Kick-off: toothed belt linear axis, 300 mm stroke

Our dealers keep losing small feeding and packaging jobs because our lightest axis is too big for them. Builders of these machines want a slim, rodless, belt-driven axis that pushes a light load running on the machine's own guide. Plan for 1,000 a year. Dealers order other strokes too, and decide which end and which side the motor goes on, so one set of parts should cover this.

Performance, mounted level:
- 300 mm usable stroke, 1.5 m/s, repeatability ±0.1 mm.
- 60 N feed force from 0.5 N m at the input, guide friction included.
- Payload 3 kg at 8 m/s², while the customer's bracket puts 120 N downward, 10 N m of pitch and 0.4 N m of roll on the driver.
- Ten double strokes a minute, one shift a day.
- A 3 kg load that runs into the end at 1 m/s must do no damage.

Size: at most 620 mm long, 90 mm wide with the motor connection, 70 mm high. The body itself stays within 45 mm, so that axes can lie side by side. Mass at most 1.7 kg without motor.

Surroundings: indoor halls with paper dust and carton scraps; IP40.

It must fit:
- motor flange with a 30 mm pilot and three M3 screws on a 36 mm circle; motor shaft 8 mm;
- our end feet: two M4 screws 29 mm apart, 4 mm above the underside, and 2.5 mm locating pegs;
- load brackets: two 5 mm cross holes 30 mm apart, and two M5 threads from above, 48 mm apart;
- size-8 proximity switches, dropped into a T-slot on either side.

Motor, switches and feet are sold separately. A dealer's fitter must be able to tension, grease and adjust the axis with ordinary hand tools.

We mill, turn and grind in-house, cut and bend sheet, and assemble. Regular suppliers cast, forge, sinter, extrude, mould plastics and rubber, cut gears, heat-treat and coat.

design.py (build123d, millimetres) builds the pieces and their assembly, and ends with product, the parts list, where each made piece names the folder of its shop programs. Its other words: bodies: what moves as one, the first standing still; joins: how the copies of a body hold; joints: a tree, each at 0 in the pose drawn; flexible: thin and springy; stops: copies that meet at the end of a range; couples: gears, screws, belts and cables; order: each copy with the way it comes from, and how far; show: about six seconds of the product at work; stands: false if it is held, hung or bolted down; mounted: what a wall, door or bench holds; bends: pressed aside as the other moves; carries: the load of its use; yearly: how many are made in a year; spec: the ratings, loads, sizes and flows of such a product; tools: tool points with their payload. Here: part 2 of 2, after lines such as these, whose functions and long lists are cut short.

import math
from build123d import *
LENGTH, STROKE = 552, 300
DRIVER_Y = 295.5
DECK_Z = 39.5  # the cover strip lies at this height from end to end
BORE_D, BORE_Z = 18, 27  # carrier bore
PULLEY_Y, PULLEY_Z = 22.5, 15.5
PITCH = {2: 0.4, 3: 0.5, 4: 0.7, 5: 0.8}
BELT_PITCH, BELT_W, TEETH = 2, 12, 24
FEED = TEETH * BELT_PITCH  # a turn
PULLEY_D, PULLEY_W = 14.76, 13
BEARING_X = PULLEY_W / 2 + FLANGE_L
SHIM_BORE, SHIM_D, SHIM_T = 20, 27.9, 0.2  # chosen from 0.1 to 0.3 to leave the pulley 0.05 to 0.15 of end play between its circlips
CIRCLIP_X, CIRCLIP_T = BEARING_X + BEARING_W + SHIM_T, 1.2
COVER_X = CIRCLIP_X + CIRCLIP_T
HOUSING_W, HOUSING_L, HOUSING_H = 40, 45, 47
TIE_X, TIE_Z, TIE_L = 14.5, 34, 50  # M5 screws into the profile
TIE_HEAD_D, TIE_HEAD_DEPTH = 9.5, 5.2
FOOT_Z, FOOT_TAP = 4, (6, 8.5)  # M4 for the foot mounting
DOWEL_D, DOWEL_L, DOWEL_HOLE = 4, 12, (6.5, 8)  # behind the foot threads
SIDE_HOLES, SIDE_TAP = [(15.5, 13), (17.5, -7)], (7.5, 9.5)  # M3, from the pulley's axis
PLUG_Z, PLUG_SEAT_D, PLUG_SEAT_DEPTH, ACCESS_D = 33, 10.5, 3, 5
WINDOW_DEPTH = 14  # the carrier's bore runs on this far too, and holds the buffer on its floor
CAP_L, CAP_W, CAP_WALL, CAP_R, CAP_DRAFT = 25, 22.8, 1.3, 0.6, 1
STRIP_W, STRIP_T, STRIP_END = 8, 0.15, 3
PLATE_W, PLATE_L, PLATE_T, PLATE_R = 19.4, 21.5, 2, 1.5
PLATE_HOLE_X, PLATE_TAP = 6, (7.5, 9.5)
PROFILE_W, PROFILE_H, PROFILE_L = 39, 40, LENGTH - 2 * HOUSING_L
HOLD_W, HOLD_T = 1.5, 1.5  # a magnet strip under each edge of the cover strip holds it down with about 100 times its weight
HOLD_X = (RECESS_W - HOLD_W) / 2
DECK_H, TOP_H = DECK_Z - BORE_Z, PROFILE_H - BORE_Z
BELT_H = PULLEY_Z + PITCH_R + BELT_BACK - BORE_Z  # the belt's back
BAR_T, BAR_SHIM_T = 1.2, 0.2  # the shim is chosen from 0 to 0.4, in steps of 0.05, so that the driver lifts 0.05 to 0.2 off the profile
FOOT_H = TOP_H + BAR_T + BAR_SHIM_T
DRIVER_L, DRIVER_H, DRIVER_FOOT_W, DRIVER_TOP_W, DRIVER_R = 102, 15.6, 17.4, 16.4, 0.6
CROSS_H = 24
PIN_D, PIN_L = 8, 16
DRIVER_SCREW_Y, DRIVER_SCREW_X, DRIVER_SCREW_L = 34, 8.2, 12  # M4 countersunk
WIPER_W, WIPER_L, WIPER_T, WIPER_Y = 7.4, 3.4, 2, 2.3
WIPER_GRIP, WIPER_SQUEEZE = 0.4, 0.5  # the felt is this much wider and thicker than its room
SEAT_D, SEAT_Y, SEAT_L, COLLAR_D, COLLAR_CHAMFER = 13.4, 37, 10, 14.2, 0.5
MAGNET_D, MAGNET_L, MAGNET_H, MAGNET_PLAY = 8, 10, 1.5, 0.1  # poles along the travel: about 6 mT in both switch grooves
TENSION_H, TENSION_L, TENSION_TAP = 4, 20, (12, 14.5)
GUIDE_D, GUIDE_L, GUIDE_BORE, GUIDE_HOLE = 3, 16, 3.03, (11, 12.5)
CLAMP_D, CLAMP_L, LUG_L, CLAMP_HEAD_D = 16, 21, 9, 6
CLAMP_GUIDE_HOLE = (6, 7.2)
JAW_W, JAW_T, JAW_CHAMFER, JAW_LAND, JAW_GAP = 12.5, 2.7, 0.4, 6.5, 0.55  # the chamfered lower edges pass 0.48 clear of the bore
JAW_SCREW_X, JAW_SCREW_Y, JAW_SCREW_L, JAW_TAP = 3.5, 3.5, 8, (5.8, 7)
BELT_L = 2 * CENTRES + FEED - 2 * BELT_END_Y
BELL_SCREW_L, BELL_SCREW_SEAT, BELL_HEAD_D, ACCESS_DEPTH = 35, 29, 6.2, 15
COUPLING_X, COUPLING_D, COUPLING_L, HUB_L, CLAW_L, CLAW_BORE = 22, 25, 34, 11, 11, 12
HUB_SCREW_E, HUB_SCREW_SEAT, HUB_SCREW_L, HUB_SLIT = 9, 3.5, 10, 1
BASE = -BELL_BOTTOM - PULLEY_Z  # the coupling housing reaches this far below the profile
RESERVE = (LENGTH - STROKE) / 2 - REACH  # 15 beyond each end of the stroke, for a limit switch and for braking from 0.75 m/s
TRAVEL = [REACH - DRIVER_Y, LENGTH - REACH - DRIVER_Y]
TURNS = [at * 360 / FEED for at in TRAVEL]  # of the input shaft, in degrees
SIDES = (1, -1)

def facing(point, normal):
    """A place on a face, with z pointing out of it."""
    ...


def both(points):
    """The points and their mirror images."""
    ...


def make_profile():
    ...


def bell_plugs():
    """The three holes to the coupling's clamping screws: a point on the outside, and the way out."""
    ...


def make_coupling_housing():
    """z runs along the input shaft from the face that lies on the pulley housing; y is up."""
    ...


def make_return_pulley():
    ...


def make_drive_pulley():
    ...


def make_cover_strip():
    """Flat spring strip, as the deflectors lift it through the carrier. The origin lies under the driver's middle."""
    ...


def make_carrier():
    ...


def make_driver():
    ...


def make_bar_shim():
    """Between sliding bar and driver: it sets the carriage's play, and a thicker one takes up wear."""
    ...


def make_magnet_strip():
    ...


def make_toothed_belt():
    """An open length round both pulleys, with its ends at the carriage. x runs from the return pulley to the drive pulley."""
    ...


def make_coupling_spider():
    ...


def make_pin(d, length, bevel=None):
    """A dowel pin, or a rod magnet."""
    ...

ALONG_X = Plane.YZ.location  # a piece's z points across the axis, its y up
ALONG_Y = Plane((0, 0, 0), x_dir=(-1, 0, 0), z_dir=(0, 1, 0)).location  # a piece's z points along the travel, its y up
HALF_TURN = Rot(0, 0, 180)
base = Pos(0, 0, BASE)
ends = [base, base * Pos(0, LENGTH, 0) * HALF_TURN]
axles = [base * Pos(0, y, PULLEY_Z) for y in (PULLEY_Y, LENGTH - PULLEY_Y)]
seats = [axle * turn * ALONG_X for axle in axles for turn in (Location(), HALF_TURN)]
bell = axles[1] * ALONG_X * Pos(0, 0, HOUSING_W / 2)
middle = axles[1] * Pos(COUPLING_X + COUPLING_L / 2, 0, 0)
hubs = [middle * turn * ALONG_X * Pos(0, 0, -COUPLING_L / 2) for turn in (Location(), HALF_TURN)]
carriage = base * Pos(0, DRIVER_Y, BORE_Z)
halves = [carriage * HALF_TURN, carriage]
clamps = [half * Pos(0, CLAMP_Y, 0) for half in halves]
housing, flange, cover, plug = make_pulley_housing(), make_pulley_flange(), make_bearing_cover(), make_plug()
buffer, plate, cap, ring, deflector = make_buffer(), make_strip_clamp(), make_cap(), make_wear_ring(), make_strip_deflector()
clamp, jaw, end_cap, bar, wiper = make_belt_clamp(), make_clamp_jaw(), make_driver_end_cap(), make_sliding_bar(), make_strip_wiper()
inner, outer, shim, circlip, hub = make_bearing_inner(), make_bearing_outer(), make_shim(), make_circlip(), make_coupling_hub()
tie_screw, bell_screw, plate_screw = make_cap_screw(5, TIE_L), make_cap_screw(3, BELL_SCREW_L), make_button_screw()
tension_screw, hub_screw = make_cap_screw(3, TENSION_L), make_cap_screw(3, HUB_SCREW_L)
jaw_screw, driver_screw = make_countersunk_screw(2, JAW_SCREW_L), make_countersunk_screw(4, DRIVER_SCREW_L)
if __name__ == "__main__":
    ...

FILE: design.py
    dowel, guide_pin, bar_shim, magnet_strip = make_pin(DOWEL_D, DOWEL_L), make_pin(GUIDE_D, GUIDE_L), make_bar_shim(), make_magnet_strip()

    assembly = Compound(children=[
        base * Pos(0, LENGTH / 2, 0) * make_profile(),  # Profile-1
        *[base * Pos(s * HOLD_X, LENGTH / 2, DECK_Z - HOLD_T) * magnet_strip for s in SIDES],  # Magnet strip
        *[end * housing for end in ends],  # Pulley housing
        *[end * facing((s * TIE_X, TIE_HEAD_DEPTH, TIE_Z), (0, -1, 0)) * tie_screw for end in ends for s in SIDES],  # Housing screw
        *[end * Pos(s * TIE_X, HOUSING_L - DOWEL_L / 2, FOOT_Z) * ALONG_Y * dowel for end in ends for s in SIDES],  # Locating pin
        *[end * Pos(0, HOUSING_L - WINDOW_DEPTH, BORE_Z) * ALONG_Y * buffer for end in ends],  # Buffer
        axles[0] * ALONG_X * make_return_pulley(),  # Return pulley-1
        axles[1] * ALONG_X * Rot(0, 0, 180 / TEETH) * make_drive_pulley(),  # Drive pulley-1
        *[seat * Pos(0, 0, PULLEY_W / 2) * flange for seat in seats],  # Pulley flange
        *[seat * Pos(0, 0, BEARING_X) * inner for seat in seats],  # Bearing inner ring
        *[seat * Pos(0, 0, BEARING_X) * outer for seat in seats],  # Bearing outer ring
        *[seat * Pos(0, 0, CIRCLIP_X - SHIM_T) * shim for seat in seats],  # Shim
        *[seat * Pos(0, 0, CIRCLIP_X) * HALF_TURN * circlip for seat in seats],  # Circlip
        *[seats[k] * Pos(0, 0, COVER_X) * cover for k in (0, 1, 3)],  # Bearing cover
        axles[0] * ALONG_X * make_toothed_belt(),  # Toothed belt-1
        carriage * make_carrier(),  # Carrier-1
        carriage * Pos(0, -MAGNET_L / 2, MAGNET_H) * ALONG_Y * make_pin(MAGNET_D, MAGNET_L, 0.15),  # Switching magnet-1
        *[half * Pos(0, SEAT_Y, 0) * ALONG_Y * ring for half in halves],  # Wear ring
        *[half * ALONG_X * deflector for half in halves],  # Strip deflector
        *[place * clamp for place in clamps],  # Belt clamp
        *[place * Pos(0, 0, BELT_H) * jaw for place in clamps],  # Clamp jaw
        *[place * facing((s * JAW_SCREW_X, JAW_SCREW_Y, BELT_H - JAW_T), (0, 0, -1)) * jaw_screw for place in clamps for s in SIDES],  # Jaw screw
        *[place * Pos(0, CLAMP_GUIDE_HOLE[0] - GUIDE_L, 0) * ALONG_Y * guide_pin for place in clamps],  # Guide pin
        *[place * Pos(0, LUG_L, TENSION_H) * ALONG_Y * tension_screw for place in clamps],  # Tension screw
        carriage * Pos(0, 0, FOOT_H) * make_driver(),  # Driver-1
        carriage * Pos(-PIN_L / 2, 0, CROSS_H) * ALONG_X * make_pin(PIN_D, PIN_L),  # Driver pin-1
        *[carriage * Pos(DRIVER_SCREW_X, s * DRIVER_SCREW_Y, CROSS_H) * ALONG_X * driver_screw for s in SIDES],  # Driver screw
        *[half * Pos(0, DRIVER_L / 2, FOOT_H) * end_cap for half in halves],  # Driver end cap
        *[half * Pos(0, DRIVER_L / 2 - WIPER_Y, DECK_H + STRIP_T - WIPER_SQUEEZE) * wiper for half in halves],  # Strip wiper
        *[half * Pos(0, 0, TOP_H + BAR_T) * bar for half in halves],  # Sliding bar
        *[half * Pos(0, 0, TOP_H + BAR_T) * bar_shim for half in halves],  # Bar shim
        carriage * Pos(0, 0, DECK_H) * make_cover_strip(),  # Cover strip-1
        *[end * Pos(0, CAP_L / 2, DECK_Z + STRIP_T) * plate for end in ends],  # Strip clamp
        *[end * Pos(s * PLATE_HOLE_X, CAP_L / 2, DECK_Z + STRIP_T + PLATE_T) * plate_screw for end in ends for s in SIDES],  # Strip screw
        *[end * Pos(0, CAP_L / 2, DECK_Z) * cap for end in ends],  # Cap
        bell * make_coupling_housing(),  # Coupling housing-1
        *[bell * Pos(u, v, BELL_SCREW_SEAT) * bell_screw for u, v in both(SIDE_HOLES)],  # Coupling housing screw
        *[place * hub for place in hubs],  # Coupling hub
        *[place * facing((HUB_SCREW_E, HUB_SCREW_SEAT, HUB_L / 2), (0, 1, 0)) * hub_screw for place in hubs],  # Hub screw
        middle * ALONG_X * make_coupling_spider(),  # Coupling spider-1
        *[end * facing((0, PLUG_SEAT_DEPTH, PLUG_Z), (0, -1, 0)) * plug for end in ends],  # Plug
        *[bell * facing(point, way) * Pos(0, 0, -PLUG_SEAT_DEPTH) * plug for point, way in bell_plugs()],  # Plug
    ])


def copies(name, *numbers):
    return [f"{name}-{n}" for n in numbers]


def put(names, way=None, travel=20, **more):
    return {"put": names, **({"from": way, "travel": travel} if way else {}), **more}


RIGHT, LEFT, FAR, NEAR, UP, DOWN = [1, 0, 0], [-1, 0, 0], [0, 1, 0], [0, -1, 0], [0, 0, 1], [0, 0, -1]
OUTWARD, INWARD = {1: NEAR, 2: FAR}, {1: FAR, 2: NEAR}
PULLEYS = {1: "Return pulley-1", 2: "Drive pulley-1"}
BEARING = "deep groove ball bearing 6001 C3 with non-contact rubber seals, 12 x 28 x 8"
COUPLING = "jaw coupling 25 x 34, clamping hubs, bores 8 and 8, 5 N m"


def bearing(k):
    return [f"Bearing inner ring-{k}", f"Bearing outer ring-{k}"]


def housing_steps(n):
    """The housing, still without its pulley, goes over the bight of the belt that stands out of the profile."""
    pair = 2 * n - 1, 2 * n
    return [
        {"group": f"housing {n}", "steps": [
            put(copies("Pulley housing", n)),
            put(copies("Locating pin", *pair), INWARD[n], 10),
            put(copies("Buffer", n), INWARD[n], 20)]},
        put([f"@housing {n}"], OUTWARD[n], 35),
        put(copies("Housing screw", *pair), OUTWARD[n], 58)]


def pulley_steps(n):
    """The slack bight lies open in the bearing bore, in view from both sides. The pulley goes through it from the right, led by a taper
    thimble on its bare journal; the left bearing is then pressed on with the shaft's other end on an anvil."""
    right, left = 2 * n - 1, 2 * n
    return [
        {"group": f"pulley {n}", "steps": [
            put([PULLEYS[n]]),
            put(copies("Pulley flange", right), RIGHT, 30),
            put(bearing(right), RIGHT, 30)]},
        put([f"@pulley {n}"], RIGHT, 40),
        put(copies("Pulley flange", left), LEFT, 15),
        put(bearing(left), LEFT, 15),
        *[put(copies(name, k), way, 20) for k, way in ((left, LEFT), (right, RIGHT)) for name in ("Shim", "Circlip")]]


def aluminium(folder, grade="aluminium 6063-T6"):
    return {"folder": folder, "material": grade, "finish": "aluminium"}


# The axis is sold without motor and switches: it has no supply, cable or board of its own.
product = {
    "name": "Toothed belt linear axis, size 18, stroke 300",
    "yearly": 1000,
    "pieces": {
        "Profile": aluminium("profile"),
        "Pulley housing": aluminium("pulley_housing"),
        "Coupling housing": aluminium("coupling_housing"),
        "Carrier": aluminium("carrier"),
        "Driver": aluminium("driver"),
        "Belt clamp": aluminium("belt_clamp", "aluminium 6061-T6"),
        "Clamp jaw": aluminium("clamp_jaw", "aluminium 6061-T6"),
        "Drive pulley": {"folder": "drive_pulley", "material": "stainless steel 303", "finish": "stainless steel"},
        "Return pulley": {"folder": "return_pulley", "material": "stainless steel 303", "finish": "stainless steel"},
        "Pulley flange": {"folder": "pulley_flange", "material": "free-cutting steel 11SMnPb30", "finish": "blackened steel"},
        "Strip clamp": {"folder": "strip_clamp", "material": "stainless steel 304", "finish": "stainless steel"},
        "Cover strip": {"folder": "cover_strip", "material": "stainless steel 420", "finish": "stainless steel", "flexible": True},  # magnetic; the strip is bought hardened and tempered
        "Bar shim": {"folder": "bar_shim", "material": "stainless steel 304", "finish": "stainless steel"},
        "Wear ring": {"folder": "wear_ring", "material": "acetal (POM)", "finish": "white plastic"},
        "Strip deflector": {"folder": "strip_deflector", "material": "acetal (POM)", "finish": "white plastic"},
        "Sliding bar": {"folder": "sliding_bar", "material": "acetal (POM)", "finish": "black plastic"},
        "Driver end cap": {"folder": "driver_end_cap", "material": "acetal (POM)", "finish": "black plastic"},
        "Strip wiper": {"folder": "strip_wiper", "material": "felt", "finish": "dark grey felt"},
        "Cap": {"folder": "cap", "material": "ABS", "finish": "#0096dc plastic"},
        "Plug": {"folder": "plug", "material": "TPE", "finish": "black plastic"},
        "Buffer": {"folder": "buffer", "material": "TPU", "finish": "#d9b36a plastic"},
        "Bearing cover": {"folder": "bearing_cover", "material": "TPE", "finish": "black plastic"},
        # Its working pull is what the teeth pass on, the tight strand less the slack one: 65 N of 80 at the input's 0.5 N m, guide friction included.
        # It is tensioned to 70 N. At the stroke's end the short strand then carries 7 to 133 N: never slack, and under a seventh of what breaks the cords.
        "Toothed belt": {"bought": f"timing belt round-tooth 2 mm, 12 wide, open, {BELT_L:.0f} long, heavy-duty, nylon-faced, 80 N working pull on the teeth, glass cords of 1000 N breaking strength",
                         "material": "rubber", "finish": "black rubber", "grams": 14, "flexible": True},
        "Magnet strip": {"bought": f"magnet strip {HOLD_W} x {HOLD_T}, {PROFILE_L} long, rubber-bonded ferrite, from the roll", "material": "bonded ferrite", "finish": "black plastic", "grams": 3.8},
        "Bearing inner ring": {"bought": BEARING, "material": "bearing steel 100Cr6", "finish": "steel", "grams": 6},
        "Bearing outer ring": {"bought": BEARING, "material": "bearing steel 100Cr6", "finish": "steel", "grams": 15},
        "Shim": {"bought": "shim ring 20 x 28 x 0.2, steel, DIN 988", "material": "steel strip, cold rolled", "finish": "steel", "grams": 0.47},
        "Circlip": {"bought": "bore circlip DIN 472 28 x 1.2, groove 29.4 x 1.3", "material": "spring steel", "finish": "blackened spring steel", "grams": 1.8},
        "Switching magnet": {"bought": "MAGNET 8x10"},
        "Locating pin": {"bought": "ISO2338 4x12"},
        "Guide pin": {"bought": "hardened dowel pin 3 m6 x 16, steel, ISO 8734", "material": "hardened steel, 60 HRC", "finish": "ground steel", "grams": 0.89},
        "Driver pin": {"bought": "ISO2338 8x16"},
        "Housing screw": {"bought": "ISO4762 M5x50", "finish": "zinc steel"},
        "Coupling housing screw": {"bought": "ISO4762 M3x35", "finish": "zinc steel"},
        "Tension screw": {"bought": "ISO4762 M3x20"},
        "Driver screw": {"bought": "ISO10642 M4x12", "finish": "zinc steel"},
        "Jaw screw": {"bought": "ISO10642 M2x8"},
        "Strip screw": {"bought": "ISO7380 M3x8"},
        "Coupling hub": {"bought": COUPLING, "material": "aluminium", "finish": "black paint", "grams": 14,
                         "threads": [{"male": False, "d": 3, "pitch": PITCH[3], "from": [HUB_SCREW_E, -HUB_SLIT / 2, HUB_L / 2], "to": [HUB_SCREW_E, -HUB_SCREW_E, HUB_L / 2]}]},
        "Coupling spider": {"bought": COUPLING, "material": "polyurethane", "finish": "red plastic", "grams": 3},
        "Hub screw": {"bought": "ISO4762 M3x10", "finish": "blackened steel"},
    },
    "bodies": {
        "frame": ["Profile-1"],
        "input": ["Drive pulley-1", *copies("Pulley flange", 3, 4), *copies("Bearing inner ring", 3, 4), *copies("Coupling hub", 1, 2), *copies("Hub screw", 1, 2), "Coupling spider-1"],
        "idler": ["Return pulley-1", *copies("Pulley flange", 1, 2), *copies("Bearing inner ring", 1, 2)],
        "carriage": ["Carrier-1", "Switching magnet-1", "Driver-1", "Driver pin-1", *copies("Jaw screw", 1, 2, 3, 4),
                     *[copy for name in ("Wear ring", "Strip deflector", "Belt clamp", "Clamp jaw", "Guide pin", "Tension screw", "Driver screw", "Driver end cap", "Strip wiper", "Sliding bar", "Bar shim")
                       for copy in copies(name, 1, 2)]],
    },
    "joins": [
        *[[f"Bearing inner ring-{k}", PULLEYS[(k + 1) // 2], "press"] for k in (1, 2, 3, 4)],
        *[[f"{name}-{k}", f"Pulley housing-{(k + 1) // 2}", how] for k in (1, 2, 3, 4) for name, how in (("Circlip", "snap"), ("Locating pin", "press"))],
        *[[f"Bearing cover-{k}", f"Pulley housing-{(k + 1) // 2}", "press"] for k in (1, 2, 3)],
        *[[f"Plug-{k}", "Coupling housing-1", "press"] for k in (3, 4, 5)],
        *[join for n in (1, 2) for join in (
            [f"Plug-{n}", f"Pulley housing-{n}", "press"],
            [f"Buffer-{n}", f"Pulley housing-{n}", "press"],
            [f"Cap-{n}", f"Pulley housing-{n}", "snap"],
            [f"Magnet strip-{n}", "Profile-1", "glue"],
            [f"Wear ring-{n}", "Carrier-1", "snap"],
            [f"Strip deflector-{n}", "Carrier-1", "press"],
            [f"Guide pin-{n}", f"Belt clamp-{n}", "press"],
            [f"Driver end cap-{n}", "Driver-1", "press"],
            [f"Sliding bar-{n}", "Driver-1", "press"],
            [f"Strip wiper-{n}", f"Driver end cap-{n}", "press"])],
        *[[f"{name}-{n}", "Carrier-1", "glue"] for name in ("Tension screw", "Driver screw") for n in (1, 2)],
        *[[f"Jaw screw-{k}", f"Belt clamp-{(k + 1) // 2}", "glue"] for k in (1, 2, 3, 4)],
        ["Switching magnet-1", "Carrier-1", "glue"],
        ["Driver pin-1", "Driver-1", "press"],
        ["Coupling hub-1", "Drive pulley-1", "clamp"],
    ],
    "joints": [
        {"name": "travel", "type": "slide", "on": "frame", "moves": "carriage", "at": [0, DRIVER_Y, BASE + BORE_Z], "axis": FAR, "range": TRAVEL},
        {"name": "input", "type": "hinge", "on": "frame", "moves": "input", "at": [0, LENGTH - PULLEY_Y, BASE + PULLEY_Z], "axis": LEFT, "range": TURNS},
        {"name": "idler", "type": "hinge", "on": "frame", "moves": "idler", "at": [0, PULLEY_Y, BASE + PULLEY_Z], "axis": LEFT},
    ],
    "stops": [{"joint": "travel", "at": at, "between": [f"Belt clamp-{n}", f"Buffer-{n}"]} for n, at in zip((1, 2), TRAVEL)],
    "couples": [
        {"follows": "travel", "drive": "input", "ratio": FEED / 360, "between": ["Clamp jaw-2", "Drive pulley-1"], "belt": "Toothed belt-1"},
        {"follows": "idler", "drive": "input", "between": ["Return pulley-1", "Drive pulley-1"], "belt": "Toothed belt-1"},
    ],
    "bends": [["Cover strip-1", f"{name}-{n}"] for name in ("Strip deflector", "Driver end cap") for n in (1, 2)] + [["Cover strip-1", "Carrier-1"]],
    "order": [
        *[{"group": f"clamp {n}", "steps": [put(copies("Belt clamp", n)), put(copies("Guide pin", n), INWARD[n], 12)]} for n in (1, 2)],
        {"group": "carrier", "steps": [
            put(["Carrier-1"]),
            put(copies("Strip deflector", 1, 2), RIGHT, 10),
            put(["Switching magnet-1"], RIGHT, 14),
            *[put(copies("Wear ring", n), OUTWARD[n], 18) for n in (1, 2)],
            put(["@clamp 1"], NEAR, 35),
            put(["Tension screw-1"], NEAR, 35),
            put(["Toothed belt-1"], in_place="threaded"),
            put(["Clamp jaw-1"], DOWN, 6),
            put(copies("Jaw screw", 1, 2), DOWN, 10)]},
        {"group": "belt end", "steps": [
            put(["@clamp 2"]),
            put(["Clamp jaw-2"], DOWN, 6),
            put(copies("Jaw screw", 3, 4), DOWN, 10)]},
        {"group": "driver", "steps": [
            put(["Driver-1"]),
            put(["Driver pin-1"], RIGHT, 20),
            put(copies("Driver end cap", 1, 2), DOWN, 18),
            put(copies("Bar shim", 1, 2), DOWN, 6),
            put(copies("Sliding bar", 1, 2), DOWN, 6),
            put(copies("Strip wiper", 1, 2), DOWN, 4)]},
        put(["Profile-1"]),
        put(copies("Magnet strip", 1, 2), UP, 5),
        # The bore, both wear rings and the bars' tracks get a film of lithium grease, renewed through the slot at each service; the belt stays dry.
        # Greased, the guide drags with 10 N under 120 N of load, and with 21 N under 11 N m of pitch.
        # The belt is pushed through the bore, turned back in the open at the near end and pushed through the hollow; the carrier follows it in.
        put(["@carrier"], FAR, 300),
        # The loop is closed in the open, while the carrier's end still stands 10 out of the profile: with no pulley in it, the belt reaches that far.
        put(["@belt end"], FAR, 190),
        put(["Tension screw-2"], FAR, 190),
        *housing_steps(1), *housing_steps(2),
        *pulley_steps(1), *pulley_steps(2),
        # The belt is tensioned through the end holes to 70 N: with the carriage at a buffer, the long strand under the open slot then rings at 100 Hz.
        put(["Cover strip-1"], in_place="threaded"),
        # The driver is tried for its lift, and the bars' shims are changed until that is right.
        put(["@driver"], UP, 18),
        put(copies("Driver screw", 1, 2), RIGHT, 15),
        # The strip is clamped at one end, laid onto the magnets by running the carriage to the other, and clamped there; its arch takes up what heat and cold add.
        put(copies("Strip clamp", 1, 2), UP, 10),
        put(copies("Strip screw", 1, 2, 3, 4), UP, 15),
        put(copies("Cap", 1, 2), UP, 10),
        put(copies("Bearing cover", 1), RIGHT, 5),
        put(copies("Bearing cover", 2, 3), LEFT, 5),
        put(["Coupling housing-1"], RIGHT, 18),
        put(copies("Coupling housing screw", 1, 2, 3, 4), RIGHT, 50),
        {"group": "coupling", "steps": [
            put(["Coupling hub-1"]),
            put(["Coupling spider-1"], RIGHT, 14),
            put(["Coupling hub-2"], RIGHT, 14),
            put(copies("Hub screw", 1, 2), UP, 20)]},
        put(["@coupling"], RIGHT, 42),
        put(["Plug-1"], NEAR, 5),
        put(["Plug-2"], FAR, 5),
        put(copies("Plug", 3, 4), UP, 5),
        put(["Plug-5"], NEAR, 5),
    ],
    "show": [{"move": {"input": (at - math.copysign(RESERVE, at)) * 360 / FEED}, "seconds": seconds} for at, seconds in ((TRAVEL[1], 1.5), (TRAVEL[0], 2.5))] + [{"move": {"input": 0}, "seconds": 2}],
    "tools": [{"on": "Driver-1", "at": [0, DRIVER_Y, BASE + BORE_Z + FOOT_H + DRIVER_H], "payload_kg": 3}],
    "carries": [{"on": ["Driver-1"], "newtons": 120}],
    "stands": False,
    "mounted": copies("Pulley housing", 1, 2),  # by feet on their end faces, which are sold apart
    "spec": {
        "grams": 1340,
        "work": [{"drive": "input", "by": "motor", "out": "travel", "travel": STROKE + 2 * RESERVE, "newtons": 60, "rated": 500}],
        "loads": [{"on": "Driver-1", "newtons": 60, "way": FAR}, {"joint": "travel", "newtons": 60}, {"joint": "input", "newton_metres": 0.5}],
    },
}
